We make die-cast models for adult collectors and need a working 1:50 model of a five-axle mobile crane with a telescopic boom.
Buyers pose it on a shelf and work every function by hand, so it must move like the full-size machine and stay as it is left.

1. The full-size subject has a carrier 14.6 m long and 3 m wide, 1.48 m tyres and a six-section boom. Keep to scale within 1 mm on the tyres and 2 mm on the carrier, mirrors and outrigger feet aside.
2. Folded for travel, it fits a display case 420 mm long, 120 mm wide and 120 mm high inside. It weighs no more than 2.2 kg.
3. Each axle steers on its own, at least 15 degrees each way, and keeps its angle.
4. Each axle gives at least 1 mm when the model is pressed down, and comes back.
5. Four outriggers pull out, stay in or out when the model is carried, and lift all wheels at least 3 mm. Their jacks stand 160 to 185 mm apart each way.
6. The boom extends to at least four times its closed length. Each section stays by itself at just under half, just over nine-tenths and all of its travel.
7. The boom rises from level to at least 70 degrees and stays at any angle. With it raised, the superstructure turns full circle. The operator's cab tilts back at least 15 degrees.
8. The hook winds up and down, and holds 80 g out to 350 mm from the slewing axis.
9. We expect 3,000 a year over all colour versions, and one set of tools must serve them all.
10. This is a premium product: finish and feel come before cost, within reason.
11. Our trade is small die casting and painting. Assembly is by hand at benches, with no automatic stations.

The designer's answer:

**What the hand and the hook ask of it**

I design for 1.9 kg, or 18.6 N. With 80 g and a light hook block, the rope carries about 1 N.

The harsher case is the owner's own: the boom pulled right out while level. Its weight then makes about 1,700 N·mm about its pivot, an estimate from the tube sections. That sizes the luffing cylinder, not the hook load.

**Five axles that steer without touching**

The closest axles are 36.5 mm apart and the tyres are 29 mm, which leaves 7.5 mm. A whole axle turning about its middle is simplest. But the tyre's centre is 25.5 mm out, so at 15 degrees it moves 25.5 × sin 15° = 6.6 mm. Two axles steered against each other would clash.

So each wheel has its own knuckle and kingpin, and a track rod joins the pair. At the 18 degree lock a tyre reaches 17.3 mm from its kingpin's line, and two such tyres still clear by 1.9 mm. The rivets are shouldered, so the shoulder sets the play and only the hollow tail is rolled over. An O-ring of 1 mm cord in a 0.8 mm gap holds the angle.

Each zinc axle slides upright in the chassis on two coil springs, with 1.2 mm of travel. A pair pushes about 5.3 N at rest (0.65 N/mm × 4.1 mm × 2). The rear axle carries about 5 N by estimate, so the margin is thin. The belly plate traps all five axles with four screws.

**Outriggers longer than half the carrier**

For a 160 mm base a jack must stand 55.5 mm outside the housing, which is 49 mm wide. Left and right beams set end to end could be only 24 mm long each, and two such stages can't reach that far. I lay them side by side instead, 8.6 mm apart. Each first stage is then 47 mm long, with 23.5 mm left inside when it is out. The second stage keeps 19.5 mm in the first.

With half the weight on one jack, and half the load with it, the housing sees 9.7 N × 53.5 mm / 23.5 mm = 22 N at the inner end of that grip and 22 + 9.7 = 32 N at its mouth. The first stage is an aluminium profile and the second a zinc casting. An EPDM pad squeezed 15 % drags on each.

The jack is an M3 brass screw with 10 mm of stroke and a finger grip. Its thread locks itself, at the price of 20 turns. The foot slides 8 mm on the jack, so it tucks inboard for travel.

**A boom of six tubes**

Cast tubes need draft. Half a degree over 240 mm is 2.1 mm a side, so they could not nest with even play. Extruded aluminium, drawn to size, can. The base has a 1.2 mm wall and the sliding sections 1.0 mm, with 0.2 mm of play at belly and sides. They have a round belly, and a rib on the tail runs under the flat roof. At full stroke 42 mm stays inside.

A square locking pin would have to be pressed back to free it. With two sections at their first stop, the second one's hole lies 50 mm inside the base, out of reach. So the lock is an acetal button with a flat dome that clicks into a 2.4 mm hole and rides out under a firm pull.

With 6 N of spring, a 29 degree contact and friction of 0.2, the first section holds 6 × tan(29° + 11°) = 5.0 N. Near upright it carries about 2.3 N of moving boom, 1 N of load and 1 N of rope pull, 4.3 N in all. In zinc the sliding tubes alone would weigh some 3.9 N, and load and rope would bring that to 5.9 N, so aluminium is needed here too.

**Holding the boom up**

A stiff boom pivot is the obvious brake. For the load alone, 0.8 N × 380 mm on two friction faces of 5 mm radius needs 304 / (5 × 0.2 × 2) = 152 N of squeeze, and the boom's weight multiplies that.

The cylinder has a better lever, 25.5 mm at level and 48 mm at 53 degrees. Its 4.7 mm stainless rod slides in a brass barrel, and an M2.5 grub screw clamps it. The worst push is 1,700 / 25.5 = 67 N. Tightened to 0.1 N·m the screw presses with about 200 N, which holds 200 × 0.2 × 2 = 80 N. At 80 degrees 23 mm of rod is still in the barrel.

**Slewing, winch and cab**

The frame turns on a 45 mm ring, centred by an 8 mm spigot. A 50 N wave washer under the deck brakes it and takes up the play. The tail swings at 112 mm and the engine cover starts 122 mm from the axis.

A 14 N spring presses the winch drum against a nylon washer. That gives 14 × 0.2 × 2.55 = 7 N·mm, against about 6 N·mm from the rope on its second layer. A 2 mm key turns the drum. The operator's cab tilts on one screw with a wave washer.

**How the pieces are made**

- Chassis, cabs, frame, weights and small fittings are hot-chamber zinc castings, with draft, cored heavy places and slides for the cab windows. Threads are tapped afterwards.
- Tubes, outrigger boxes and walkways are sawn from profiles and drilled or milled.
- Barrel, jacks, drum and sheaves are turned brass. Rivets, hub pins and the winch shaft are cold-headed.
- Rims, rails, ladders and mudguards are moulded ABS, the glazing clear polystyrene and the tyres an elastomer.
- EPDM pads are punched from sheet and springs are coiled.
- Screws, dowels, washers, O-rings and keys are bought in standard sizes.

**Order at the bench**

1. Build up wheels and axles, outrigger legs, the frame with its winch, and the nested boom.
2. Glue the trim to the chassis, then screw the slewing frame on from below.
3. Lay in the outriggers and screw on their covers. Add springs, axles and the belly plate, which is held down against about 27 N.
4. Fit the driving cab and engine cover, then the cylinder and boom on their pins.
5. Add the operator's cab, counterweight, stairs and winch guard. Reeve the rope and tie on the block.

**Check against the brief**

- Scale: met. Tyre 29 mm against 29.6; carrier 293 × 61.2 mm against 292 × 60.
- Case: met, at under 380 mm long (390 with the longer boom), 99 mm wide and 99.5 mm high. Mass: open. I design for 1.9 kg without ballast, but ballast must go in and may take it right to 2.2 kg, so the first castings must be weighed before its size is fixed.
- Steering: 18 degrees, met. Whether the O-rings keep their grip is to be tested.
- Suspension: 1.2 mm, met. The rear axle's return is to be tested on the first castings.
- Wheels lifted: 5 mm, less about 1.3 mm as the stages take up their play, leaves 3.7 mm, met. Stages staying put: to be tested.
- Jack spacing: missed both ways, at 198.5 mm lengthwise and 156 mm across. The rear housing stands behind the last axle, its track rod and a belly screw. Across, I kept the stages' grip rather than the last 4 mm. Before release the rear housing must move at least 13.5 mm forward, with that screw and the side ladders shifted, and each side must reach at least 2 mm further, at the cost of some grip.
- Boom ratio: missed. 1,127 / 295 = 3.8. The last section could nest 38 mm deeper, which would still give only 3.95. Making all six tubes 10 mm longer as well would give (1,165 + 60) / 305 = 4.02, but bring the model nearer to tipping. With the head 98 mm further out, the boom's 1,700 N·mm grows to about 1,900 by estimate, and the cylinder's push to 1,900 / 25.5 = 75 N, against the 80 N its clamp holds. Unless you accept 3.8, both must be done, and the clamp tested with that boom.
- Section stops: at 43.5, 92 and 100 %, met. Their hold under load is to be tested.
- Luffing: 0 to 80 degrees, met; the clamp is to be tested. Full slew: met. Cab tilt: 20 degrees, met; whether the wave washer holds it there is to be tested.
- Winding: the key turns the drum both ways. Whether the light block draws the rope out through five eyes must be tried; if not, it must be heavier.
- Hook load: to be tested. Over the side, the load tips the model with 1 N × (350 − 78) mm = 272 N·mm, which 18.6 N resists while the common centre stays within 63 mm of the slewing axis.
- 3,000 a year from one set of tools: met, since only paint and plastic colours change. Cost: not costed, and 34 different zinc castings make the tooling heavy. That sum is due before the dies are ordered.
- Finish and feel: to be judged on samples, as painted tubes slide with 0.2 mm of play.
- Hand assembly: met; pins and 20 rivets need only hand presses. Profiles and turned, headed or moulded pieces are outside your trade and must be bought in.

Three weak spots remain. Fully out and level, the boom brings the model close to tipping sideways, so steel ballast must go into the front half of the carrier before release. The 0.3 kg still allowed adds up to 2.9 N × 78 mm = 226 N·mm, of which the longer boom would use up about 200; what is needed has to be worked out and tried, over the rear too. Each boom joint has 0.32 mm of upright play over 42 mm, so a long boom droops visibly. The ribs must grow by 0.1 mm, which leaves 0.22 mm. The driving cab's 1.2 mm wall thins to about 0.5 mm behind the headlamp recesses, which must become only 0.3 mm deep to leave 0.9 mm. None of the changes named here is in the model yet: it still has the rear housing in its old place, the shorter outrigger reach, the 3.8 boom, the low ribs and the thin cab wall, and it has no ballast.

design.py (build123d, millimetres) builds the pieces and their assembly, and ends with product, the parts list, where each made piece names the folder of its shop programs. Its other words: bodies: what moves as one, the first standing still; joins: how the copies of a body hold; joints: a tree, each at 0 in the pose drawn; stops: copies that meet at the end of a range; loops: pins that close a linkage; couples: gears, screws, belts and cables; followers: pushed along until they touch; springs: their two ends; cables: drawn only; order: each copy with the way it comes from, and how far; show: about six seconds of the product at work; beside: lies by the product; carries: the load of its use; yearly: how many are made in a year; spec: the ratings, loads, sizes and flows of such a product. Part 1 of 3:

FILE: design.py
"""Die-cast 1:50 model of a five-axle telescopic crane, standing on its jacks."""
from collections import namedtuple
from math import atan2, cos, degrees, hypot, radians, sin, tan

from build123d import *


DRAFT, GLUE = 1, 0.1
PEG, PEG_L, STUD, STUD_L = 1.1, 0.9, 1.5, 1.1  # locating pins of the trim, and of the boom's fittings
SIDES = (-1, 1)

# Carrier: x runs rearward from the first axle
AXLE_GROUPS = ((0,), (60, 96.5), (146.5, 183))
AXLES = sum(AXLE_GROUPS, ())
HALF, DECK_Z, PLATE, DECK_FRONT, DECK_END, CHASSIS_END = 29.5, 40, 1.5, -12.5, 219.5, 243
RAISED, RAISED_Z, WALK_T, WALK_END = 19, 46, 1, 30.5
CEILING, WALK_Z = RAISED_Z - PLATE, DECK_Z + PLATE + WALK_T
SPINE, BELLY_Z, BELLY_T = 14.6, 16, 1.6
NOSE_X, SHELF_Z, CAB_Z = -50, 24, 26.5
ARCH, ARCH_TOP, ARCH_Z, SKIRT_Z = 17, 12.5, 31, 16.5
BELLY_SCREWS, CAB_SCREW_X = (-8.8, 78, 121, 204), -25.5
FAN_X, LID_XS, LADDER_X, LADDER_L, END_RUNG = 46, (77, 117), 214, 22, 1.5
DECK_LADDER_AT, DECK_LADDER_L, STEP_PLATE_AT = (110, -27.8), 40, (118, -22.4)
STEP_PLATE_PEGS, CAB_STEP_PEGS, INTERIOR_PEG, CAB_STEP_Y = (3, 12), (-42, -27), (-34, 23), 28.1

# Running gear
HUB_Z, TYRE_D, TYRE_W, TYRE_Y, RIM_R = 19.5, 29, 9, 21, 7.2
KING_Y, STEER_ARM, STEER, BOUNCE = 18.7, 8, 18, 1.2
KNUCKLE_H, ARM_T, EYE_Z, AXLE_TOP, PLAY = 4, 1.5, 21.5, 24.1, 0.1
RIVET_D, RIVET_TAIL, RIVET_HOLLOW, RIVET_RIM, RIVET_ROLL = 2, 1.4, 0.9, 2.2, 0.35
RING_CORD, RING_GAP = 1, 0.8  # an O-ring under each kingpin's head keeps the steering angle
STUB_END, STUB_HEAD, JOURNAL_D, KNURL_D, KNURL_L, SPRING_Y = 5.8, 10.2, 2.6, 1.6, 3.2, 8.5

# Outriggers: left and right beams lie side by side in each housing
HOUSINGS, STAGGER, HOUSING_W, MOUTH_Y, COVER_Z, COVER_T, COVER_SCREW = (29, 227.5), 4.3, 9.6, 24.5, 24.9, 2, 11.3
JACK_Y, JACK_W, JACK_LOW, JACK_TOP, JACK_STROKE = 78, 5.4, 22.5, 39.8, 10
BOX_W, BOX_H, BOX_WALL, BOX_L, BOX_Z, BOX_Y = 6.6, 11, 1, 47, 30.5, 30
BOX_OUT, BEAM_OUT = JACK_Y - BOX_Y - MOUTH_Y, BOX_Y - JACK_W / 2
STOP_D, STOP_Y, PEG_Y, PEG_H, SLOT_W = 1.5, 46.5, 22, 0.8, 1.8
DRAG_D, DRAG_T, DRAG_SEAT, BOX_DRAG_Y, BEAM_DRAG_Y = 3, 2, 1.4, 8, 42.5  # a rubber pad drags on each stage
JACK_D, GRIP_D, JACK_FOOT, JACK_THREAD, FLANGE_T, NECK_L = 2.4, 3.6, 6.6, 4, 1.2, 1.5
JACK_L = JACK_LOW + JACK_THREAD - JACK_FOOT
SHOE_Z, SHOE_W, PAD_OFF = 5, 6, 4  # the foot slides PAD_OFF to each side of the jack
SHOE_PIN = (-PAD_OFF - (GRIP_D + STOP_D) / 2, JACK_FOOT + 0.6)

# Driving cab: z, front, rear, half width
CAB_ROWS = ((CAB_Z, -48.5, -15, HALF), (39, -48.2, -15.3, HALF - 0.3), (54.5, -42.5, -15.7, 27.2), (56.5, -40, -16.5, 25))
CAB_WALL, GLASS, BAR = 1.2, 0.9, 1.1  # BAR: rails and arms
MIRROR_X, MIRROR_ZS, BEACON_AT, WIPER_YS, WIPER_Z = -39.5, (38, 53.5), (-37.5, 22), (-20, -6, 8), 37.5
ENGINE_X, ENGINE_Z, HORN_XS, HORN_Y, EXHAUST_AT, INTAKE_AT = (-14, 32), 56.5, (-9, 29.5), 14.5, (2, -22), (-5.5, -20)
TROUGH_Z, REST_X = 52, 15

# Superstructure: x runs rearward from the slewing axis
SLEW_X, SLEW, LUFF, LUFF_MAX, TILT, TILT_MAX = 154, -22, 53, 80, 17, 20
RING_R, RING_TEETH, FLOOR_Z, FLOOR_TOP, FRAME_W, FRAME_TOP = 22.5, 72, 48.5, 50.5, 14.6, 89
SPIGOT_D, SPIGOT_Z, WAVE_H, WASHER_T = 8, 43.1, 0.5, 1.2
TAIL_X, TAIL_Z, TAIL_END, BALLAST_X, BALLAST_Z, RAM_AT = 39.5, 70, 89, 77, 80, (83, 24)
PIVOT, CYLINDER_FOOT, CAB_PIVOT, WINCH = (30, 81), (-11, 55.5), (1, 55), (55, 80.5)
WINDOW = (15, 26, 66, 78)
OPERATOR_Y, LUG = (-32, -14.9), (4, CAB_PIVOT[1] - FLOOR_TOP)
GATE_ROOM = 0.6  # glazing and seat stand off the rear wall of the operator's cab, to clear their gates
PLATFORM_Y, PLATFORM_Z, STAIR = -30, 73, ((15, 55), (26, 73))
WEIGHT_Z, WEIGHT_TOP, SLAB_ZS, WINCH_GUARD_AT = 49, 3.5, (54.5, 58, 61.5, 65), (70, -14.1)
TAIL_SCREW, TAIL_SEAT, REAR_SCREW = (83, 8.5), 77, (102.8, 18)
PLATFORM_PEGS, TENON_XS, CAB_RAIL_PEGS = ((29, -22), (37, -22)), (32, 54), ((-29, 32.9), (-9, 32.9))
DRUM_R, DRUM_FLANGE, DRUM_Y, DRUM_L, BRAKE_L, SHAFT_D, SHAFT_L, SET_AT = 5.5, 7.5, 11.2, 21.4, 8, 3, 29, 7

# Boom: z runs along it from the pivot, x toward its top
BOOM_R, BOOM_BELLY, BOOM_TOP, BASE_WALL, TUBE_WALL, TUBE_PLAY = 11, -20, 8, 1.2, 1, 0.2
HEEL, BASE_START, BASE_END, COLLAR_L, LIP = -6, 6, 250.8, 4.5, 1.2
STROKES, LOCKS, OVERLAP, ROOF_GAP, RIB_H, RIB_W = (195, 179, 174, 164, 120), (0.435, 0.92, 1), 42, 1, 0.88, 3
BUTTON_D, BUTTON_L, DOME_R, BUTTON_AT, LOCK_D, LOCK_SPRING_L = 3, 3.6, 2.2, 3.5, 2.4, 6
BUTTON_IN = DOME_R - (DOME_R**2 - LOCK_D**2 / 4) ** 0.5
EYE, BARREL_D, GLAND_D, BARREL_L, BARREL_TAIL, BARREL_BORE, ROD_D, GRUB_AT = (-25.5, 136), 8.6, 10, 85, 3.5, 5, 4.7, 82
SHEAVE_R, SHEAVE_W, SHEAVE_GROOVE, HEAD_SHEAVES = 4.75, 2, 0.7, ((-1.5, 9), (-25.5, 10.5))
REEL_AT, RAIL_END, CLEAT_ZS, CLEAT_Y, LAMP_Z, GUARD_Z, GUARD_Y = (-1, 170), (-3.2, 72), (85, 160), 6.8, 236, 244.8, 8.3
GUARD_STUDS, LAMP_STUD, BRACKET_STUD, BRACKET_STUD_D = (-2.6, 1), -1.8, (3.2, 147), 2.5
HOOK_Z, HOOK_YAW, BLOCK_PIN, SWIVEL = 331, -47, -8.5, -19


def tube_size(k):
    """Belly radius, top and wall of boom section k; the base is 0."""
    if k == 0:
        return BOOM_R, BOOM_TOP, BASE_WALL
    r, top, wall = tube_size(k - 1)
    return r - wall - TUBE_PLAY, top - wall - ROOF_GAP, TUBE_WALL


BELLY_X = BOOM_BELLY + BOOM_R
MOUTHS = [BASE_END + k * COLLAR_L for k in range(5)] + [BASE_END + 4 * COLLAR_L + LIP]
TAILS = [BASE_START] + [MOUTHS[k] - stroke - OVERLAP for k, stroke in enumerate(STROKES)]
PULLED = [LOCKS[0] * sum(STROKES[:k]) for k in range(6)]

# Drilled holes; finish is "tap", "ream" or nothing
Drilled = namedtuple("Drilled", "at along d depth finish", defaults=[""])
PITCH = {2: 0.4, 2.5: 0.45, 3: 0.5, 4: 0.7}
TIGHT = 0.02
UP, DOWN, ACROSS = (0, 0, 1), (0, 0, -1), (0, 1, 0)


def outline(*corners):
    """A face through the corners; a third number rounds that corner."""
    with BuildSketch() as sketch:
        Polygon(*[c[:2] for c in corners], align=None)
        for x, y, radius in [c for c in corners if len(c) > 2 and c[2]]:
            fillet(sketch.vertices().sort_by_distance((x, y, 0))[0], radius)
    return sketch.face()


def rect(u0, u1, v0, v1, r=0):
    return outline((u0, v0, r), (u1, v0, r), (u1, v1, r), (u0, v1, r))


def disc(u, v, d):
    return Face(Wire.make_circle(d / 2, Plane((u, v, 0))))


def stroke(width, *points, bend=0):
    """A bar of even width along the points."""
    with BuildLine() as path:
        FilletPolyline(*points, radius=bend) if bend else Polyline(*points)
    if len(points) == 2:
        way = (Vector(points[1]) - Vector(points[0])).cross(Vector(UP)).normalized() * width / 2
        return outline(*[tuple(Vector(points[i]) + way * s)[:2] for i, s in ((0, 1), (1, 1), (1, -1), (0, -1))])
    return Face(path.wire().offset_2d(width / 2))


def prism(axis, face, start, end, taper=0):
    """The face extruded along X, Y or Z, narrowing by taper. It is drawn in y z, x z or x y."""
    plane = {"X": Plane.YZ.offset(start), "Y": Plane.XZ.offset(-start), "Z": Plane.XY.offset(start)}[axis]
    way = getattr(Axis, axis).direction * (end - start)
    solid = Solid.extrude(plane * face, way)
    if taper:
        sides = [f for f in solid.faces() if abs(f.normal_at().dot(plane.z_dir)) < 0.5]
        solid = solid.draft(sides, Plane(plane.origin, z_dir=way), taper)
    return solid


def pad(axis, faces, *extent, mode=Mode.ADD):
    """Adds the prism of a face, or of each in a list."""
    add([prism(axis, face, *extent) for face in (faces if isinstance(faces, list) else [faces])], mode=mode)


def pocket(*feature):
    pad(*feature, mode=Mode.SUBTRACT)


def pegs(axis, spots, start, end, d=PEG):
    pad(axis, [disc(*spot, d) for spot in spots], start, end)


def sockets(axis, spots, start, end, d=PEG):
    pocket(axis, [disc(*spot, d + GLUE) for spot in spots], start, end)


def revolved(*corners):
    """(radius, z) corners revolved about z."""
    return Solid.revolve(Plane.XZ * outline(*corners), 360, Axis.Z)


def spin(*corners, at=Location(), mode=Mode.ADD):
    add(at * revolved(*corners), mode=mode)


def drill(holes):
    cutters = []
    for at, along, d, depth, finish in holes:
        runout = [(d / 2 - PITCH[d] / 2, depth + k * PITCH[d]) for k in (0, 2)] if finish == "tap" else []
        corners = [(0, 0), (d / 2, 0), (d / 2, depth), *runout]
        cutters.append(Plane(at, z_dir=along) * revolved(*corners, (0, corners[-1][1] + corners[-1][0] * 0.6)))
    if cutters:
        add(cutters, mode=Mode.SUBTRACT)


# ---------------------------------------------------------------- carrier

NOSE_UNDER = [(NOSE_X, SHELF_Z), (-20.5, SHELF_Z), (DECK_FRONT, DECK_Z)]
COVER_BOSSES = [x + s * COVER_SCREW for x in HOUSINGS for s in SIDES]
CHASSIS_HOLES = [Drilled((x, 0, BELLY_Z), UP, 2, 5.5, "tap") for x in BELLY_SCREWS]
CHASSIS_HOLES += [Drilled((x, 0, COVER_Z), UP, 2, 5, "tap") for x in COVER_BOSSES]
CHASSIS_HOLES += [Drilled((x, s * HALF, z), (0, -s, 0), 1.4, 0.7) for x, z in ((126, 20), (126, 26), (123, 37), (40, 37.5)) for s in SIDES]
CHASSIS_HOLES += [Drilled((LADDER_X, s * HALF, SKIRT_Z + z), (0, -s, 0), PEG + GLUE, 1.7) for z in (END_RUNG, LADDER_L - END_RUNG) for s in SIDES]
# The left walkway's holes take the pegs of ladder and step plate, the right one's take pegs of the deck
WALK_L, WALK_MID = DECK_END - DECK_FRONT, (DECK_FRONT + DECK_END) / 2
WALK_PEGS = [(WALK_MID - x0 - x, -y) for (x0, y), xs in ((DECK_LADDER_AT, (END_RUNG, DECK_LADDER_L - END_RUNG)), (STEP_PLATE_AT, STEP_PLATE_PEGS)) for x in xs]
CHANNELS, ROOF_Z = [(x - s * STAGGER, s) for x in HOUSINGS for s in SIDES], BOX_Z + BOX_H / 2 + 0.15
DRAG_FLOOR = COVER_Z + BOX_H + DRAG_T - 0.3


def arch(x0, x1, low):
    flare = ARCH + (ARCH_Z - low) * tan(radians(DRAFT))
    legs = [(ARCH_TOP, DECK_Z), (ARCH, ARCH_Z)] + ([(flare, low)] if low < ARCH_Z else [])
    return outline(*[(x0 - x, z) for x, z in reversed(legs)], *[(x1 + x, z) for x, z in legs])


def make_chassis(holes=CHASSIS_HOLES):
    hang = CEILING + 0.5
    lockers = (AXLES[2] + ARCH + 1.4, AXLES[3] - ARCH - 1.4, AXLES[4] + ARCH + 1.4, LADDER_X)
    with BuildPart() as part:
        # skirts with their wheel arches, and the lockers behind them
        pad("Z", [rect(ARCH_TOP - 1, DECK_END - 0.2, s * 26.9, s * (HALF - 0.1)) for s in SIDES], hang, SKIRT_Z, DRAFT)
        pocket("Z", [rect(x - 4, x + 4, s * 26, s * 31) for x, s in CHANNELS[:2]], 10, DECK_Z, DRAFT)
        pocket("Y", [arch(group[0], group[-1], 10) for group in AXLE_GROUPS], -31, 31)
        pocket("Z", rect(0, AXLES[1], -31, 31), 10, 20)
        pocket("Z", rect(HOUSINGS[0] + STAGGER, AXLES[1], -31, -26), 10, ARCH_Z)
        pad("Z", [rect(x - 1.2, x + 1.2, s * 13.5, s * 28) for x in lockers for s in SIDES], hang, SKIRT_Z, DRAFT)
        # spine, notched for axles, track rods and outriggers
        pad("Z", rect(DECK_FRONT, CHASSIS_END - 0.3, -SPINE, SPINE), hang, BELLY_Z, DRAFT)
        pocket("Z", rect(DECK_FRONT + 1.8, CHASSIS_END - 2.1, 1.8 - SPINE, SPINE - 1.8), BELLY_Z, hang, DRAFT)
        pocket("Z", [rect(x - 2.7, x + 2.7, -16, 16) for x in AXLES], BELLY_Z, AXLE_TOP + BOUNCE, DRAFT)
        pocket("Z", [rect(x + STEER_ARM - 2.4, x + STEER_ARM + 2, -16, 16) for x in AXLES], BELLY_Z, HUB_Z + BOUNCE, DRAFT)
        pocket("Z", [rect(x - HOUSING_W, end, -16, 16) for x, end in zip(HOUSINGS, (HOUSINGS[0] + HOUSING_W, CHASSIS_END + 1))], BELLY_Z, COVER_Z, DRAFT)
        # outrigger housings, cored above the channels
        pad("Z", [rect(x - HOUSING_W, x + HOUSING_W, -MOUTH_Y, MOUTH_Y) for x in HOUSINGS], hang, COVER_Z, DRAFT)
        pocket("Z", [rect(x - 3.65, x + 3.65, s * 26, -s * (BOX_L - MOUTH_Y + 0.2)) for x, s in CHANNELS], COVER_Z, ROOF_Z, DRAFT)
        pocket("Z", [rect(x - 3.3, x + 3.3, s * y0, s * y1) for x, s in CHANNELS for y0, y1 in ((22.3, BOX_DRAG_Y + 2.5), (BOX_DRAG_Y - 2.5, -10), (-12, -22.3))], ROOF_Z, hang, DRAFT)
        sockets("Z", [(x, s * BOX_DRAG_Y) for x, s in CHANNELS], ROOF_Z, DRAG_FLOOR, DRAG_D + 0.2)
        pocket("Z", [rect(0, CHASSIS_END, s * (RAISED - 0.7), s * 31) for s in SIDES], DECK_Z + 0.7, RAISED_Z)
        # spring pegs and screw bosses
        pad("Z", [disc(x, s * SPRING_Y, 3.4) for x in AXLES for s in SIDES], hang, AXLE_TOP + 4, DRAFT)
        pad("Z", [disc(x, 0, 5.6) for x in BELLY_SCREWS], hang, BELLY_Z, DRAFT)
        pad("Z", [disc(x, 0, 5.6) for x in COVER_BOSSES], hang, COVER_Z, DRAFT)
        with BuildPart():
            # deck with its raised middle and the slewing seat
            pad("Z", [rect(DECK_FRONT, DECK_END, -HALF, HALF), rect(DECK_END, CHASSIS_END, -MOUTH_Y - 0.1, MOUTH_Y + 0.1)], DECK_Z, DECK_Z + PLATE)
            pad("Z", rect(DECK_FRONT, CHASSIS_END, -RAISED, RAISED), DECK_Z + PLATE, RAISED_Z, 2)
            pocket("Z", rect(DECK_FRONT + 1.7, CHASSIS_END - 1.7, 1.7 - RAISED, RAISED - 1.7), DECK_Z, CEILING, 2)
            pad("Z", disc(SLEW_X, 0, 15.6), CEILING, SPIGOT_Z + WAVE_H)
            pocket("Z", disc(SLEW_X, 0, SPIGOT_D + 0.25), DECK_Z, RAISED_Z)
            pegs("Z", [(WALK_MID + x, y) for x, y in WALK_PEGS], DECK_Z + PLATE, WALK_Z)
            # nose and bumper under the cab
            pad("Y", outline(*NOSE_UNDER, (DECK_FRONT, DECK_Z + PLATE), (-14.5, DECK_Z + PLATE), (-22, CAB_Z), (NOSE_X, CAB_Z)), -HALF, HALF)
            pocket("Z", [outline((NOSE_X, s * 10), (-48.7, s * 27.5), (-46.5, s * HALF), (NOSE_X, s * HALF)) for s in SIDES], SHELF_Z, CAB_Z)
            pad("Z", rect(NOSE_X, NOSE_X + 2, -6, 6), SHELF_Z, SHELF_Z - 2)
            pocket("Z", disc(CAB_SCREW_X, 0, 2.4), SHELF_Z, CAB_Z)
            sockets("Z", [(x, s * CAB_STEP_Y) for x in CAB_STEP_PEGS for s in SIDES], SHELF_Z, SHELF_Z + 1.2)
            sockets("Z", [(INTERIOR_PEG[0], s * INTERIOR_PEG[1]) for s in SIDES], CAB_Z, CAB_Z - 1.2)
            # fan grille, lids and lashing lugs
            pad("Z", [disc(FAN_X, 0, 22), *[disc(x, 0, 12) for x in LID_XS], *[rect(91, 101, s * 14.5, s * 18.3, 0.6) for s in SIDES]], RAISED_Z, RAISED_Z + 0.4)
            slats = [(FAN_X + 2.6 * k, (9.8**2 - (2.6 * k) ** 2) ** 0.5 - 0.5) for k in range(-3, 4)]
            pocket("Z", [rect(x - 0.6, x + 0.6, -reach, reach) for x, reach in slats], RAISED_Z, RAISED_Z + 1)
            pad("Z", [rect(x - 0.8, x + 0.8, s * 16, s * 18.6) for x in (44, 49, 54) for s in SIDES], RAISED_Z, RAISED_Z + 2, 5)
        drill(holes)
    return part.part


def make_belly_plate():
    low = BELLY_Z - BELLY_T
    with BuildPart() as part:
        pad("Z", rect(DECK_FRONT + 0.5, 212, -14, 14, 2), low, BELLY_Z)
        # dummy differentials, drive shafts and links
        for x in AXLES:
            pad("Z", disc(x, 0, 8.5), low, low - 2.2, 25)
            pad("Z", rect(x - 1.6, x + 1.6, -13, 13), low, low - 1.4, 20)
        for x0, x1 in zip(AXLES, AXLES[1:]):
            pad("Z", rect(x0 + 1, x1 - 1, 3, 5.6), low, low - 1.2, 25)
        for x in BELLY_SCREWS:
            pocket("Z", disc(x, 0, 2.4), low, BELLY_Z)
    return part.part


def make_axle():
    lock = KING_Y - 4 * tan(radians(STEER)) - 1.5 / cos(radians(STEER))
    with BuildPart() as part:
        pad("Z", rect(-2.1, 2.1, -KING_Y - 2.1, KING_Y + 2.1, 2), EYE_Z, AXLE_TOP)
        for end, taper in ((BELLY_Z, DRAFT), (AXLE_TOP, 0)):
            pad("Z", rect(-2.45, 2.45, -15, 15), EYE_Z, end, taper)
        for s in SIDES:
            # these cheeks hug the spine and stop the steering arms
            pad("Z", rect(-4, 4, s * (SPINE - 0.1), s * lock), HUB_Z - 0.7, AXLE_TOP)
            pad("Z", disc(0, s * SPRING_Y, 3.4), AXLE_TOP, AXLE_TOP + 2, 5)
            pocket("Z", disc(0, s * KING_Y, RIVET_TAIL + PLAY), EYE_Z, AXLE_TOP)
    return part.part


KNUCKLE_HOLES = [Drilled((0, STUB_END, 0), (0, -1, 0), KNURL_D - 0.1, KNURL_L + 0.4)]


def make_knuckle(holes=KNUCKLE_HOLES):
    with BuildPart() as part:
        Cylinder(2.1, KNUCKLE_H)
        pad("Y", disc(0, 0, 3.8), 0, STUB_END)
        pad("Z", rect(0, STEER_ARM, -1.5, 1.5), -ARM_T / 2, ARM_T / 2)
        pad("Z", disc(STEER_ARM, 0, 3.8), -ARM_T / 2, ARM_T / 2)
        pocket("Z", disc(0, 0, RIVET_D + 0.15), -KNUCKLE_H, KNUCKLE_H)
        pocket("Z", disc(STEER_ARM, 0, RIVET_TAIL + PLAY), -ARM_T, ARM_T)
        drill(holes)
    return part.part


def make_track_rod():
    with BuildPart() as part:
        pad("Z", rect(-1, 1, -KING_Y, KING_Y), 0, ARM_T)
        for s in SIDES:
            pad("Z", disc(0, s * KING_Y, 4.2), 0, ARM_T)
            pocket("Z", disc(0, s * KING_Y, RIVET_D + 0.15), 0, ARM_T)
    return part.part


# Shoulder rivets: the shoulder seats on the fixed eye and sets the play, and only the hollow tail is rolled over
Rivet = namedtuple("Rivet", "head shoulder grip")
KINGPIN, ROD_RIVET = Rivet(4, KNUCKLE_H + RING_GAP, AXLE_TOP - EYE_Z), Rivet(3.4, ARM_T + 2 * PLAY, ARM_T)

def rivet_corners(rivet, *tail):
    head, low, floor = rivet.head / 2, -rivet.shoulder, rivet.grip - 0.2
    return [(0, low - 0.8), (head - 0.3, low - 0.8), (head, low - 0.5), (head, low), (RIVET_D / 2, low), (RIVET_D / 2, 0), (RIVET_TAIL / 2, 0),
            *[(d / 2, rivet.grip + z) for d, z in tail], (RIVET_HOLLOW / 2, floor), (0, floor)]


def make_rivet(rivet):
    with BuildPart() as part:
        spin(*rivet_corners(rivet, (RIVET_TAIL, 0), (RIVET_RIM, 0), (RIVET_RIM, RIVET_ROLL), (RIVET_HOLLOW, RIVET_ROLL)))
    return part.part


RIM_BACK, RIM_FLANGE, TYRE_STRETCH = 0.6, 7.6, 0.2  # the tyre is stretched 3 % onto its rim


def make_rim():
    bore, inner, outer = JOURNAL_D / 2 + 0.08, KING_Y + STUB_END + PLAY - TYRE_Y, KING_Y + STUB_HEAD - PLAY - TYRE_Y
    with BuildPart() as part:
        spin((bore, inner), (2.4, inner), (2.6, 5.8), (5.9, 5.8, 0.5), (6.05, RIM_BACK), (RIM_R - 0.15, RIM_BACK), (RIM_R, RIM_FLANGE - 3), (RIM_R, RIM_FLANGE), (7.9, RIM_FLANGE),
             (7.9, 8.7), (6.8, 8.7), (6, 7, 0.5), (3.6, 7), (3.3, 8.4), (2.3, 8.4), (2.3, outer), (bore, outer))
        with Locations((0, 0, 7)), PolarLocations(4.7, 10):
            Cylinder(0.4, 0.8)
    return part.part


def make_tyre():
    r, bead = TYRE_D / 2, RIM_R - TYRE_STRETCH
    with BuildPart() as part:
        spin((bead, RIM_BACK), (7.8, 0), (9.2, 0), (9.4, 5.5, 0.8), (11.4, 5.5, 0.8), (11.6, 0), (r - 0.2, 0, 2), (r, TYRE_W / 2),
             (r - 0.2, TYRE_W, 2.5), (8.6, TYRE_W), (7.95, 8.4), (7.95, RIM_FLANGE), (bead, RIM_FLANGE))
        with Locations((0, 0, 1), (0, 0, TYRE_W - 1)), PolarLocations(r, 24):
            Box(0.8, 0.6, 5.4, mode=Mode.SUBTRACT)
    return part.part


# The pin is pressed in up to its journal's shoulder. KNURL_D is over the crests, which alone cut into the stub
JOURNAL_L = STUB_HEAD - STUB_END
HUB_PIN = [(0, -JOURNAL_L - KNURL_L), (KNURL_D / 2 - 0.2, -JOURNAL_L - KNURL_L), (KNURL_D / 2, 0.4 - JOURNAL_L - KNURL_L), (KNURL_D / 2, -JOURNAL_L),
           (JOURNAL_D / 2, -JOURNAL_L), (JOURNAL_D / 2, 0), (2, 0), (2, 0.5), (1.5, 0.9), (0, 0.9)]


def make_hub_pin():
    with BuildPart() as part:
        spin(*HUB_PIN)
    return part.part


WALKWAY = [(RAISED + 0.2, DECK_Z + PLATE), (HALF + GLUE, DECK_Z + PLATE), (HALF + GLUE, DECK_Z), (WALK_END + GLUE, DECK_Z), (WALK_END + GLUE, WALK_Z), (RAISED + 0.2, WALK_Z)]
WALK_HOLES = [Drilled((x, y, WALK_Z), DOWN, PEG + GLUE, 1.5) for x, y in WALK_PEGS]


def make_walkway():
    with BuildPart() as part:
        pad("X", outline(*WALKWAY), -WALK_L / 2, WALK_L / 2)
        drill(WALK_HOLES)
    return part.part


GUARD_FACE = HALF - 0.2


def make_mudguard(spacing=0):
    x, face = spacing / 2, GUARD_FACE
    with BuildPart() as part:
        pad("Y", arch(GLUE - x, x - GLUE, ARCH_Z), face, face - 10, 0.6)
        pocket("Y", outline((-x - 16.2, 30), (-x - 11.8, 38.8), (x + 11.8, 38.8), (x + 16.2, 30)), face - 10, face - 1.2, 0.6)
        pocket("Y", outline((-x - 16, 30), (-x - 11.5, 35.7, 2), (x + 11.5, 35.7, 2), (x + 16, 30)), face - 2, face)
    return part.part


def make_tandem_mudguard():
    return make_mudguard(AXLES[2] - AXLES[1])


def ladder(length, width, rungs):
    with BuildPart() as part:
        for s in SIDES:
            pad("Z", rect(0, length, s * (width / 2 - 1.2), s * width / 2), 0, 1.2)
        with Locations((length / 2, 0, 0.6)), GridLocations((length - 2 * END_RUNG) / (rungs - 1), 1, rungs, 1):
            Box(1.2, width, 1.2)
        pegs("Z", [(END_RUNG, 0), (length - END_RUNG, 0)], 0, -PEG_L)
    return part.part


def make_deck_ladder():
    return ladder(DECK_LADDER_L, 4.6, 8)


def make_side_ladder():
    return ladder(LADDER_L, 8, 4)


def make_step_plate():
    with BuildPart() as part:
        pad("Z", rect(0, 15, -3, 3), 0, 3, DRAFT)
        pocket("Z", rect(1.1, 13.9, -1.9, 1.9), 0, 1.9, DRAFT)
        pegs("Z", [(x, 0) for x in STEP_PLATE_PEGS], 1.9, -PEG_L)
    return part.part


# ---------------------------------------------------------------- driving cab and engine

def cab_body(inset=0):
    """The cab's outer shape, or the room that lies inset inside it."""
    rows = [(CAB_Z, *CAB_ROWS[0][1:]), CAB_ROWS[1], *[(z - inset * k, *rest) for (z, *rest), k in zip(CAB_ROWS[2:], (0.4, 1))]]
    plans = []
    for z, front, rear, half in rows:
        front, rear, half, r = front + inset * 1.06, rear - inset, half - inset, 3.2 - inset
        plans.append(Plane.XY.offset(z) * outline((rear, -half), (rear, half), (front, half, r), (front - 1.5, 0, 150), (front, -half, r)).outer_wire())
    return Solid.make_loft(plans, ruled=True)


CAB_SLOPE = [(-22.2, CAB_Z), (-17, 36.9), (-16.8, DECK_Z + 0.5), (-10, DECK_Z + 0.5), (-10, CAB_Z)]
CAB_HOLES = [Drilled((CAB_SCREW_X, 0, CAB_Z), UP, 2, 4.5, "tap")]


def cab_post():
    return prism("Z", disc(CAB_SCREW_X, 0, 5.2), CAB_ROWS[3][0] - 0.5, CAB_Z, DRAFT)


WINDSCREEN = [(-25.5, 39.6, 1.5), (25.5, 39.6, 1.5), (23.8, 53.4, 1.5), (-23.8, 53.4, 1.5)]


def make_driving_cab(holes=CAB_HOLES):
    with BuildPart() as part:
        add(cab_body())
        add(cab_body(CAB_WALL), mode=Mode.SUBTRACT)
        add(cab_post())
        pocket("Y", outline(*CAB_SLOPE), -31, 31)
        pocket("X", outline(*WINDSCREEN), -52, -40)
        pocket("X", rect(-8, 8, 31.5, 34.5, 0.6), -52, -49.4)  # grille
        for y in WIPER_YS:
            pocket("X", disc(y, WIPER_Z, 1.3), -52, -47)
        for s in SIDES:
            pocket("Y", outline((-43.8, 40, 1), (-32, 40, 1), (-26, 44, 1), (-26, 52, 1), (-39.5, 52, 1)), s * 24, s * 31)
            pocket("X", rect(s * 17, s * 24.5, 28.5, 31, 0.6), -52, -48.3)
            # door seam, handle and mirror sockets
            add(prism("Y", rect(-21.2, -20.6, 33, 53), s * 24, s * 31) - cab_body(0.3), mode=Mode.SUBTRACT)
            pocket("Y", rect(-25.3, -22.3, 34.5, 37, 0.5), s * (HALF - 0.6), s * 31)
            for z in MIRROR_ZS:
                pocket("Y", rect(MIRROR_X - 0.65, MIRROR_X + 0.65, z - BAR / 2 - GLUE, z + BAR / 2 + GLUE), s * 25, s * 31)
            pocket("Z", disc(BEACON_AT[0], s * BEACON_AT[1], 1.6), 54.5, 57)
        drill(holes)
    return part.part


GLAZING_END, GLAZING_ZS = -24, (39.1, 53.6)


def make_cab_glazing():
    with BuildPart() as part:
        add(cab_body(CAB_WALL + PLAY))
        add(cab_body(CAB_WALL + PLAY + GLASS), mode=Mode.SUBTRACT)
        add(prism("Z", rect(-52, GLAZING_END, -31, 31), *GLAZING_ZS), mode=Mode.INTERSECT)
    return part.part


def make_cab_interior():
    with BuildPart() as part:
        pad("Z", rect(-45.5, -28.5, -26, 26), 0, 1.2)
        pad("Z", rect(-45.5, -40, -25, 25), 1.2, 11.5, 2)
        pocket("Z", rect(-44.3, -41.2, -23.8, 23.8), 0, 10.3, 2)
        for s in SIDES:
            pad("Z", rect(-37.5, -28.5, s * 9, s * 20), 1.2, 8, 2)
            pad("Z", rect(-30.7, -28.8, s * 9.5, s * 19.5), 8, 22, DRAFT)
            pocket("Z", rect(-36.3, -29.7, s * 10.2, s * 18.8), 0, 6.8, 2)
        pad("Z", rect(-42, -40.5, -18.5, -10.5), 11.5, 15.5, 2)
        pegs("Z", [(INTERIOR_PEG[0], s * INTERIOR_PEG[1]) for s in SIDES], 0, -PEG_L)
    return part.part


def make_mirror():
    low, high = MIRROR_ZS
    with BuildPart() as part:
        pad("X", stroke(BAR, (28.7, low), (32.5, low), (32.5, high), (26.8, high), bend=1.5), -0.6, 0.6)
        pad("X", rect(31.3, 35.3, 40.5, 51.5, 1), -1, 1)
    return part.part


def make_wiper():
    with BuildPart() as part:
        pad("X", disc(0, 0, 2.4), -1, 0)
        pad("X", stroke(BAR, (0, 0), (13, 5)), -1, 0)
        pad("X", disc(0, 0, 1.2), 0, 1.4)
    return part.part


def make_beacon():
    with BuildPart() as part:
        spin((0, -1.2), (0.75, -1.2), (0.75, 0), (1.6, 0), (1.6, 1), (1.45, 1), (1.35, 4, 0.9), (0, 4))
    return part.part


def make_cab_step():
    with BuildPart() as part:
        pad("Y", rect(-45, -24, -1.4, 0), -1.4, 1.4)
        pad("Y", rect(-35, -25, -6, -1, 0.6), -1.4, 1.4)
        pocket("Y", rect(-33.8, -26.2, -4.8, -1.4), -2, 2)
        pegs("Z", [(x, 0) for x in CAB_STEP_PEGS], 0, PEG_L)
    return part.part


def engine_room(inset=0):
    front, rear = ENGINE_X
    with BuildPart() as part:
        pad("Z", rect(front + inset, rear - inset, inset - HALF, HALF - inset), WALK_Z, ENGINE_Z - inset, DRAFT)
        pocket("Z", rect(front - 1, rear + 1, -13 - inset, 13 + inset), ENGINE_Z, TROUGH_Z - inset, 3)
    return part.part


def make_engine_cover():
    with BuildPart() as part:
        add(engine_room())
        add(engine_room(1.3), mode=Mode.SUBTRACT)
        pocket("Z", rect(-20, 40, -RAISED - 0.2, RAISED + 0.2), WALK_Z, RAISED_Z, 2)
        # the level boom lies in this rest
        belly = PIVOT[1] + BOOM_BELLY
        rest = outline((-12.5, TROUGH_Z), (12.5, TROUGH_Z), (4, belly + 0.8), (-4, belly + 0.8)) - disc(0, belly + BOOM_R + 0.5, 2 * BOOM_R + 1)
        add(prism("X", rest.face(), REST_X - 2, REST_X + 2) & prism("Z", rect(REST_X - 1.5, REST_X + 1.5, -14, 14), TROUGH_Z, belly + 1, DRAFT))
        # spigots for exhaust and air intake
        pad("Z", [Pos(EXHAUST_AT) * rect(-3.1, 3.1, -3.1, 3.1), disc(*INTAKE_AT, 2.5)], ENGINE_Z, ENGINE_Z + 2.5, DRAFT)
        # horns that keep the stowed boom from slewing
        for x in HORN_XS:
            for s in SIDES:
                pad("Z", rect(x - 1.7, x + 1.7, s * (HORN_Y - 1.4), s * (HORN_Y + 1.4)), ENGINE_Z, 68, 3)
        for k in range(12):
            pocket("Z", rect(-8 + 2.7 * k, -6.7 + 2.7 * k, 18, 27), ENGINE_Z, ENGINE_Z - 0.4)
        pad("Z", rect(10, 26, -27, -17), ENGINE_Z, ENGINE_Z + 0.5)
    return part.part


def make_exhaust():
    with BuildPart() as part:
        pad("Z", rect(-4.5, 4.5, -4.5, 4.5, 0.8), 0, 14.5, DRAFT)
        pocket("Z", rect(-3.2, 3.2, -3.2, 3.2), 0, 13.2, DRAFT)
        spin((0, 14.5), (1.3, 14.5), (1.2, 20, 0.8), (0, 20), at=Pos(1.5, 1.5))
    return part.part


def make_air_intake():
    with BuildPart() as part:
        spin((1.3, 0), (2.5, 0), (2.3, 11, 1.2), (0, 11), (0, 9.8), (1.1, 9.8))
    return part.part


# ---------------------------------------------------------------- outriggers: the jack stands on the origin

def make_outrigger_cover():
    with BuildPart() as part:
        pad("Z", rect(0.4 - HOUSING_W, HOUSING_W - 0.4, 0.3 - MOUTH_Y, MOUTH_Y - 0.3, 1), -COVER_T, 0)
        pad("Z", rect(-COVER_SCREW - 3, COVER_SCREW + 3, -4, 4, 2), -COVER_T, 0)
        for s in SIDES:
            pad("Z", disc(-s * STAGGER, s * PEG_Y, STOP_D), 0, PEG_H)
            pocket("Z", disc(s * COVER_SCREW, 0, 2.4), -COVER_T, 0)
    return part.part


# the slots' first and last pin places
FLOOR_SLOT, SIDE_SLOT = (JACK_Y - PEG_Y - BOX_OUT, JACK_Y - PEG_Y), (STOP_Y, STOP_Y + BEAM_OUT)
SLOT_INSET = (SLOT_W - STOP_D) / 2


def make_outrigger_box():
    with BuildPart() as part:
        pad("Y", rect(-BOX_W / 2, BOX_W / 2, -BOX_H / 2, BOX_H / 2, 0.5), BOX_Y, BOX_Y + BOX_L)
        pocket("Y", rect(BOX_WALL - BOX_W / 2, BOX_W / 2 - BOX_WALL, BOX_WALL - BOX_H / 2, BOX_H / 2 - BOX_WALL, 0.4), BOX_Y, BOX_Y + BOX_L)
        for plane, (y0, y1) in ((Plane.YX, FLOOR_SLOT), (Plane.YZ, SIDE_SLOT)):
            with BuildSketch(plane), Locations(((y0 + y1) / 2, 0)):
                SlotOverall(y1 - y0 + STOP_D, SLOT_W)
            extrude(amount=BOX_H, mode=Mode.SUBTRACT)
    return part.part


BEAM_W, BEAM_H = BOX_W - 2 * BOX_WALL - 0.3, BOX_H - 2 * BOX_WALL - 0.3
BEAM_HOLES = [Drilled((0, 0, JACK_LOW), UP, 3, JACK_STROKE + JACK_THREAD + 0.8, "tap"), Drilled((BEAM_W / 2, STOP_Y, BOX_Z), (-1, 0, 0), STOP_D - TIGHT, 5, "ream")]


def make_outrigger_beam(holes=BEAM_HOLES):
    with BuildPart() as part:
        pad("Y", rect(-BEAM_W / 2, BEAM_W / 2, BOX_Z - BEAM_H / 2, BOX_Z + BEAM_H / 2, 0.5), 0, STOP_Y + 3)
        pad("Z", rect(-JACK_W / 2, JACK_W / 2, -JACK_W / 2, JACK_W / 2, 1.8), JACK_LOW, JACK_TOP)
        for s in SIDES:
            pocket("X", [disc(16, BOX_Z + 1, 1.8), disc(8, BOX_Z - 1, 1.8)], s * BEAM_W / 2, s * (BEAM_W / 2 - 0.8))
        sockets("X", [(BEAM_DRAG_Y, BOX_Z)], -BEAM_W / 2, DRAG_SEAT - BEAM_W / 2, DRAG_D + 0.2)
        drill(holes)
    return part.part


def make_drag_pad():  # squeezed 15 %
    with BuildPart() as part:
        pad("Z", disc(0, 0, DRAG_D), 0, DRAG_T)
    return part.part


# The jack's crowned flange swivels in the shoe. Fingers turn it by a knurled grip, which is also its upper stop
GRIP_ZS = (FLANGE_T + NECK_L, JACK_LOW - JACK_STROKE - JACK_FOOT)
CROWN = [(0, 0), (0.5, 0), (GRIP_D / 2, 0.3)]
STEM = [(JACK_D / 2, JACK_L - JACK_THREAD - 0.4), (1.5, JACK_L - JACK_THREAD), (1.5, JACK_L)]


def make_jack():
    with BuildPart() as part:
        spin(*CROWN, (GRIP_D / 2, FLANGE_T), (JACK_D / 2, FLANGE_T), (JACK_D / 2, GRIP_ZS[0]), *[(GRIP_D / 2, z) for z in GRIP_ZS],
             (JACK_D / 2, GRIP_ZS[1]), *STEM, (0, JACK_L))
    return part.part


SHOE_LIP, SHOE_TOP, SHOE_ROOM, SHOE_END = JACK_FOOT + FLANGE_T + PLAY, JACK_FOOT + GRIP_ZS[0] - PLAY, GRIP_D / 2 + 0.2, PAD_OFF + GRIP_D / 2 + 0.05
SHOE_HOLES = [Drilled((SHOE_W / 2, *SHOE_PIN), (-1, 0, 0), STOP_D - TIGHT, SHOE_W + 1, "ream")]


def make_shoe(holes=SHOE_HOLES):
    """A slide that keeps the jack's flange on the pad's web; a pin closes its open end."""
    with BuildPart() as part:
        pad("Z", rect(-SHOE_W / 2, SHOE_W / 2, SHOE_PIN[0] - 1.8, SHOE_END + 1.4), SHOE_Z, SHOE_TOP, DRAFT)
        pocket("Z", rect(-SHOE_ROOM, SHOE_ROOM, -10, SHOE_END), SHOE_Z, SHOE_LIP, DRAFT)
        pocket("Z", rect(-JACK_D / 2 - 0.15, JACK_D / 2 + 0.15, -10, SHOE_END - 0.4), SHOE_LIP, SHOE_TOP)
        drill(holes)
    return part.part


def make_pad():
    with BuildPart() as part:
        pad("Z", rect(-5.5, 5.5, -6, 6, 1.2), 0, 1.6)
        pad("Z", rect(GLUE / 2 - SHOE_ROOM, SHOE_ROOM - GLUE / 2, -5.6, SHOE_END - GLUE / 2), 1.6, JACK_FOOT, DRAFT)
        pad("Z", rect(-SHOE_W / 2, SHOE_W / 2, -1.2, 1.2), 1.6, SHOE_Z, DRAFT)
    return part.part


# ---------------------------------------------------------------- superstructure

FRAME_UNDER = [(-18, FLOOR_Z), (TAIL_X, FLOOR_Z), (TAIL_X + 12, TAIL_Z), (TAIL_END, TAIL_Z)]
FRAME_HOLES = [
    Drilled((0, 0, SPIGOT_Z), UP, 4, 9, "tap"),
    Drilled((PIVOT[0], -FRAME_W, PIVOT[1]), ACROSS, 3 - TIGHT, 30, "ream"),
    Drilled((CYLINDER_FOOT[0], -8, CYLINDER_FOOT[1]), ACROSS, 2.5 - TIGHT, 16, "ream"),
    Drilled((WINCH[0], -FRAME_W - 1, WINCH[1]), ACROSS, SHAFT_D + 0.15, 31),
    Drilled((CAB_PIVOT[0], -FRAME_W, CAB_PIVOT[1]), ACROSS, 2.5, 7, "tap"),
]


def frame_room():
    return prism("Z", rect(-30, 99, 3.4 - FRAME_W, FRAME_W - 3.4), FLOOR_Z, FRAME_TOP + 1, -DRAFT)

def make_slewing_frame(holes=FRAME_HOLES):
    stop_x, up = PIVOT[0] - HEEL + 0.7, radians(LUFF_MAX)
    stop_z = PIVOT[1] + HEEL / sin(up) + (stop_x - PIVOT[0]) / tan(up)
    top = [(TAIL_END, BALLAST_Z), (BALLAST_X - 0.1, BALLAST_Z), (BALLAST_X - 0.5, FRAME_TOP), (26, FRAME_TOP, 4), (6, 82, 5), (-6, FLOOR_TOP), (-18, FLOOR_TOP)]
    with BuildPart() as part:
        # two cheeks on a floor that steps up to the tail
        pad("Z", rect(-18, TAIL_END, -FRAME_W, FRAME_W), FLOOR_Z, FRAME_TOP, DRAFT)
        for s in SIDES:
            pad("Z", rect(64, 75.5, s * 13, s * 16.6), TAIL_Z, FRAME_TOP, DRAFT)
        add(prism("Y", outline(*FRAME_UNDER, *top), -20, 20), mode=Mode.INTERSECT)
        hollow = [(-19, FLOOR_TOP), (stop_x - 0.5, FLOOR_TOP), (stop_x, stop_z), (stop_x + 2, stop_z), (stop_x + 2.5, 54), (TAIL_X + 10.8, TAIL_Z + 2),
                  (TAIL_END - 2.2, TAIL_Z + 2), (TAIL_END - 2, 90), (-19, 90)]
        add(prism("Y", outline(*hollow), -20, 20) & frame_room(), mode=Mode.SUBTRACT)
        pad("Z", rect(66, 68, -12.5, 12.5), TAIL_Z + 2, FRAME_TOP - 2, DRAFT)
        pocket("Y", rect(*WINDOW, 1.5), -20, 0)
        # winch cover, and a slot for the guard's tongue
        pad("Y", Pos(WINCH) * rect(-5, 5, -4.5, 5, 1.5), -13, -FRAME_W - 0.2)
        pad("Y", disc(*WINCH, 6), -13, -FRAME_W - 0.8)
        pocket("Z", Pos(WINCH_GUARD_AT) * rect(-3.6, 3.6, -0.7, 0.7), FRAME_TOP, FRAME_TOP - 2.8)
        # bosses for the two screws that hold the ballast frame from below
        for s in SIDES:
            x, y = TAIL_SCREW[0], s * TAIL_SCREW[1]
            pad("Z", rect(x - 4, x + 4.5, y - 4, y + 4), TAIL_Z + 2, BALLAST_Z, DRAFT)
            pocket("Z", disc(x, y, 5.7), TAIL_Z, TAIL_SEAT, 2)
            pocket("Z", disc(x, y, 2.8), TAIL_SEAT, BALLAST_Z)
        # slewing ring with dummy teeth, turned by hand on its spigot
        pad("Z", disc(0, 0, 2 * RING_R), FLOOR_Z, RAISED_Z)
        with Locations((0, 0, RAISED_Z)), PolarLocations(RING_R, RING_TEETH):
            Box(1.4, 0.9, 2 * (FLOOR_Z - RAISED_Z), mode=Mode.SUBTRACT)
        pocket("Z", disc(0, 0, 31), RAISED_Z, RAISED_Z + 1.3, 10)
        pad("Z", disc(0, 0, SPIGOT_D), FLOOR_Z, SPIGOT_Z)
        pocket("Z", disc(0, 0, 2.8), SPIGOT_Z, FLOOR_TOP)
        # ledge for cab and locker, cab boss, cylinder lugs
        pad("Z", rect(-9, TAIL_X, PLATFORM_Y, -13), FLOOR_Z, FLOOR_TOP)
        pad("Z", [rect(x, x + 1.4, PLATFORM_Y + 1.5, -FRAME_W - 1.5) for x in (STAIR[0][0] + 1.5, TAIL_X - 1.9)], FLOOR_TOP, FLOOR_TOP + 1)  # the locker fits over these
        pad("Z", rect(CAB_PIVOT[0] - 2.8, CAB_PIVOT[0] + 2.8, -12.5, -8.7), FLOOR_TOP, CAB_PIVOT[1] + 3, DRAFT)
        for s in SIDES:
            pad("Z", rect(CYLINDER_FOOT[0] - 4, CYLINDER_FOOT[0] + 4, s * (BARREL_D / 2 + 0.15), s * 7.2), FLOOR_TOP, CYLINDER_FOOT[1] + 3.2, DRAFT)
        drill(holes)
    return part.part


def operator_body(inset=0, rear=0):
    """The operator's cab about its rear lower corner, or the room that lies inset inside it, and further from its rear wall."""
    side = outline((0.1 - rear, -5), (-0.4 - rear, 18, 20), (-3.5, 35, 4), (-32.5, 35, 4), (-41.5, 13, 20), (-43.6, -5))
    near, far = OPERATOR_Y[0] + inset, OPERATOR_Y[1] - inset
    lean = 0.5 if inset else 0
    side = Face(side.outer_wire().offset_2d(-inset)) if inset else side
    return prism("Y", side, -40, 0) & prism("X", outline((near, 0), (far, 0), (far - lean, 36), (near + lean, 36)), -50, 5)


LUG_HEEL = LUG[0] + LUG[1] * tan(radians(TILT_MAX / 2))
LUG_TAIL = (LUG_HEEL + 3.2, 3.2 * tan(radians(TILT_MAX)))
OPERATOR_HOLES = [Drilled((LUG[0], -18, LUG[1]), ACROSS, 2.7, 4)]


def make_operator_cab(holes=OPERATOR_HOLES):
    near, far = OPERATOR_Y
    with BuildPart() as part:
        add(operator_body())
        # the lug's heel meets the ledge at full tilt
        pad("Y", outline((-1, 0), (LUG_HEEL, 0), LUG_TAIL, (LUG_TAIL[0] - 0.6, 8.5, 3), (-1, 8.5)), -17, 0.1 - FRAME_W)
        add(operator_body(CAB_WALL), mode=Mode.SUBTRACT)
        for y0, y1 in ((near - 1, near + 3), (far - 3, far + 1)):
            pocket("Y", outline((-38.6, 7.5, 0.8), (-19, 12.5, 1), (-19.3, 31, 1), (-30, 31, 2), (-37.5, 14.5)), y0, y1)
            pocket("Y", outline((-17.3, 13.3, 0.8), (-7.5, 16.5, 4), (-3.8, 25, 5), (-5.5, 31, 1), (-17.3, 31, 1)), y0, y1)
        pocket("X", rect(near + 2.3, far - 2.3, 5, 31, 1), -50, -30)
        pocket("Z", rect(-28.5, -16, near + 2.5, far - 2.5, 1), 33, 36)
        pocket("Y", rect(-18.35, -17.95, 2, 32.5), near - 1, near + 0.3)
        pocket("Y", rect(-36, -31.5, 3.8, 6.2, 0.6), near - 1, near + 0.4)
        pad("Y", rect(-5, -1, 3, 8.5, 0.8), near, near - 0.4)  # door hinge
        sockets("Y", CAB_RAIL_PEGS, near, near + PEG_L + GLUE)
        drill(holes)
    return part.part


def make_operator_glazing():
    with BuildPart() as part:
        add(operator_body(CAB_WALL + PLAY, GATE_ROOM))
        add(operator_body(CAB_WALL + PLAY + GLASS, GATE_ROOM), mode=Mode.SUBTRACT)
        pocket("Z", rect(-50, 5, -40, 0), -1, CAB_WALL)
    return part.part


def make_operator_seat():
    mid = sum(OPERATOR_Y) / 2
    with BuildPart() as part:
        add(operator_body(CAB_WALL + PLAY, GATE_ROOM))
        pocket("Z", rect(-50, 5, -40, 0), CAB_WALL, 40)
        pad("Z", rect(-21, -8, mid - 4.8, mid + 4.8), 1.2, 11, 2)
        pad("Z", rect(-10.4, -8.4, mid - 4.2, mid + 4.2), 11, 26, DRAFT)
        pocket("Z", rect(-19.8, -9.2, mid - 3.6, mid + 3.6), 0, 9.8, 2)
        pad("Z", rect(-35, -32.8, mid + 1, mid + 5), 1.2, 14, 2)
    return part.part


def make_cab_rail():
    with BuildPart() as part:
        pad("Y", rect(-44.8, -3, 0.1, 1.5), 0, -1.1)
        pad("Y", stroke(BAR, (-44.3, 1), (-42.8, 13.4), (-33.3, 37), (CAB_RAIL_PEGS[1][0], 37), CAB_RAIL_PEGS[1], bend=1.5), 0, -1.1)
        for post in (((-42.3, 14.5), (-39.8, 13.5)), ((CAB_RAIL_PEGS[0][0], 37), CAB_RAIL_PEGS[0])):
            pad("Y", stroke(BAR, *post), 0, -1.1)
        pegs("Y", CAB_RAIL_PEGS, 0, -1.1, 1.7)
        pegs("Y", CAB_RAIL_PEGS, 0, PEG_L)
    return part.part


LOCKER_HOLES = [*[Drilled((x, y, PLATFORM_Z), DOWN, PEG + GLUE, 2) for x, y in PLATFORM_PEGS], Drilled((27, PLATFORM_Y, 68), ACROSS, 1.4, 0.6)]


def make_locker(holes=LOCKER_HOLES):
    (x0, z0), (x1, z1) = STAIR
    with BuildPart() as part:
        for inset, mode in ((0, Mode.ADD), (1.4, Mode.SUBTRACT)):
            side = outline((x0 + inset, FLOOR_TOP), (x0 + inset, z0 - inset / 3), (x1 + inset / 2, z1 - inset), (42, z1 - inset), (42, FLOOR_TOP))
            body = prism("Z", rect(x0 + inset, TAIL_X + 1 - inset, PLATFORM_Y + inset, -FRAME_W - inset), FLOOR_TOP, z1, DRAFT)
            add(body & prism("Y", side, -40, 0), mode=mode)
        pocket("Z", rect(36.8, 37.8, PLATFORM_Y - 1, PLATFORM_Y + 0.7), z1, FLOOR_TOP + 1.5, 0.6)  # door seam
        drill(holes)
    return part.part


PLATFORM_UNDER = [(7, FLOOR_TOP), (STAIR[0][0] - 0.2, FLOOR_TOP), (STAIR[0][0] - 0.1, STAIR[0][1]), (STAIR[1][0] - 0.1, PLATFORM_Z), (59.5, PLATFORM_Z)]


def make_platform():
    (x0, z0), (x1, z1) = STAIR
    run, rise = (x1 - x0) / 5, (z1 - z0) / 5
    steps = [p for k in range(5, -1, -1) for p in ((x0 + k * run - 2.6, z0 + k * rise + 1.3), (x0 + k * run - 2.8, z0 + (k - 1) * rise + 1.3))]
    with BuildPart() as part:
        pad("Y", outline(*PLATFORM_UNDER, (59.5, z1 + 1.3), *steps[:-1], (steps[-1][0], FLOOR_TOP + 1.3), (7, FLOOR_TOP + 1.3)), PLATFORM_Y, -FRAME_W - 0.1)
        pocket("Z", [rect(x - 1.6, x + 1.6, PLATFORM_Y, PLATFORM_Y + 2.6) for x in TENON_XS], z1, z1 + 1.3)
        pegs("Z", PLATFORM_PEGS, z1, z1 - PEG_L)
    return part.part


def make_handrail():
    front, rear, top = STAIR[1][0], 58.8, 99
    bars = [
        stroke(2.2, (4, 50), (14, 50), (14, 55.5), (25.3, 73.6), (58.6, 73.6), bend=1.3),
        stroke(BAR, (front, 74), (front, top), (rear, top), (rear, 74), bend=2.5),
        stroke(BAR, (front, 96), (21.3, 88), (21.3, 84), (front, 84), bend=1.5),
        stroke(BAR, (18.2, 62.5), (13.8, 66), (13.8, 75), (18.5, 81.5), (21.8, 79), (21.8, 74), (23.8, 71.5), bend=1.5),
        stroke(BAR, (14.5, 65.3), (21.8, 75)),
        stroke(BAR, (42.5, 83), (42.5, 91)),
        *[stroke(BAR, (front, z), (rear, z)) for z in (83, 91)],
        *[rect(x - 0.9, x + 0.9, 74, 93) for x in (front, rear)],
    ]
    with BuildPart() as part:
        for bar in bars:
            pad("Y", bar, 0, -1.2)
        pad("Y", [rect(x - 1.5, x + 1.5, PLATFORM_Z, PLATFORM_Z + 1.3) for x in TENON_XS], 0, 2.5)  # tenons, let into the platform
    return part.part


def make_winch_guard():
    with BuildPart() as part:
        pad("Y", outline((-5.8, 0), (-4.4, 0), (-4.4, 4), (-2.8, 8), (2.8, 8), (4.4, 4), (4.4, 0), (5.8, 0), (5.8, 4.3), (4.4, 8), (6, 8), (6, 15.5, 0.8),
                         (-6, 15.5, 0.8), (-6, 8), (-4.4, 8), (-5.8, 4.3)), -1, 1)
        pad("Y", rect(-5.8, 5.8, 0, 1.2), -1, 1)
        pad("Y", rect(-3.5, 3.5, -2.6, 0), -0.6, 0.6)  # tongue
        for s in SIDES:
            pocket("Y", rect(s * 0.6, s * 4.9, 9.2, 14.4, 0.4), -1, -0.2)
    return part.part


BALLAST_H, BALLAST_SEAT, LAMP_Y = 9.5, 7, 28
BALLAST_HOLES = [Drilled((TAIL_SCREW[0], s * TAIL_SCREW[1], 0), UP, 2.5, 5.8, "tap") for s in SIDES]
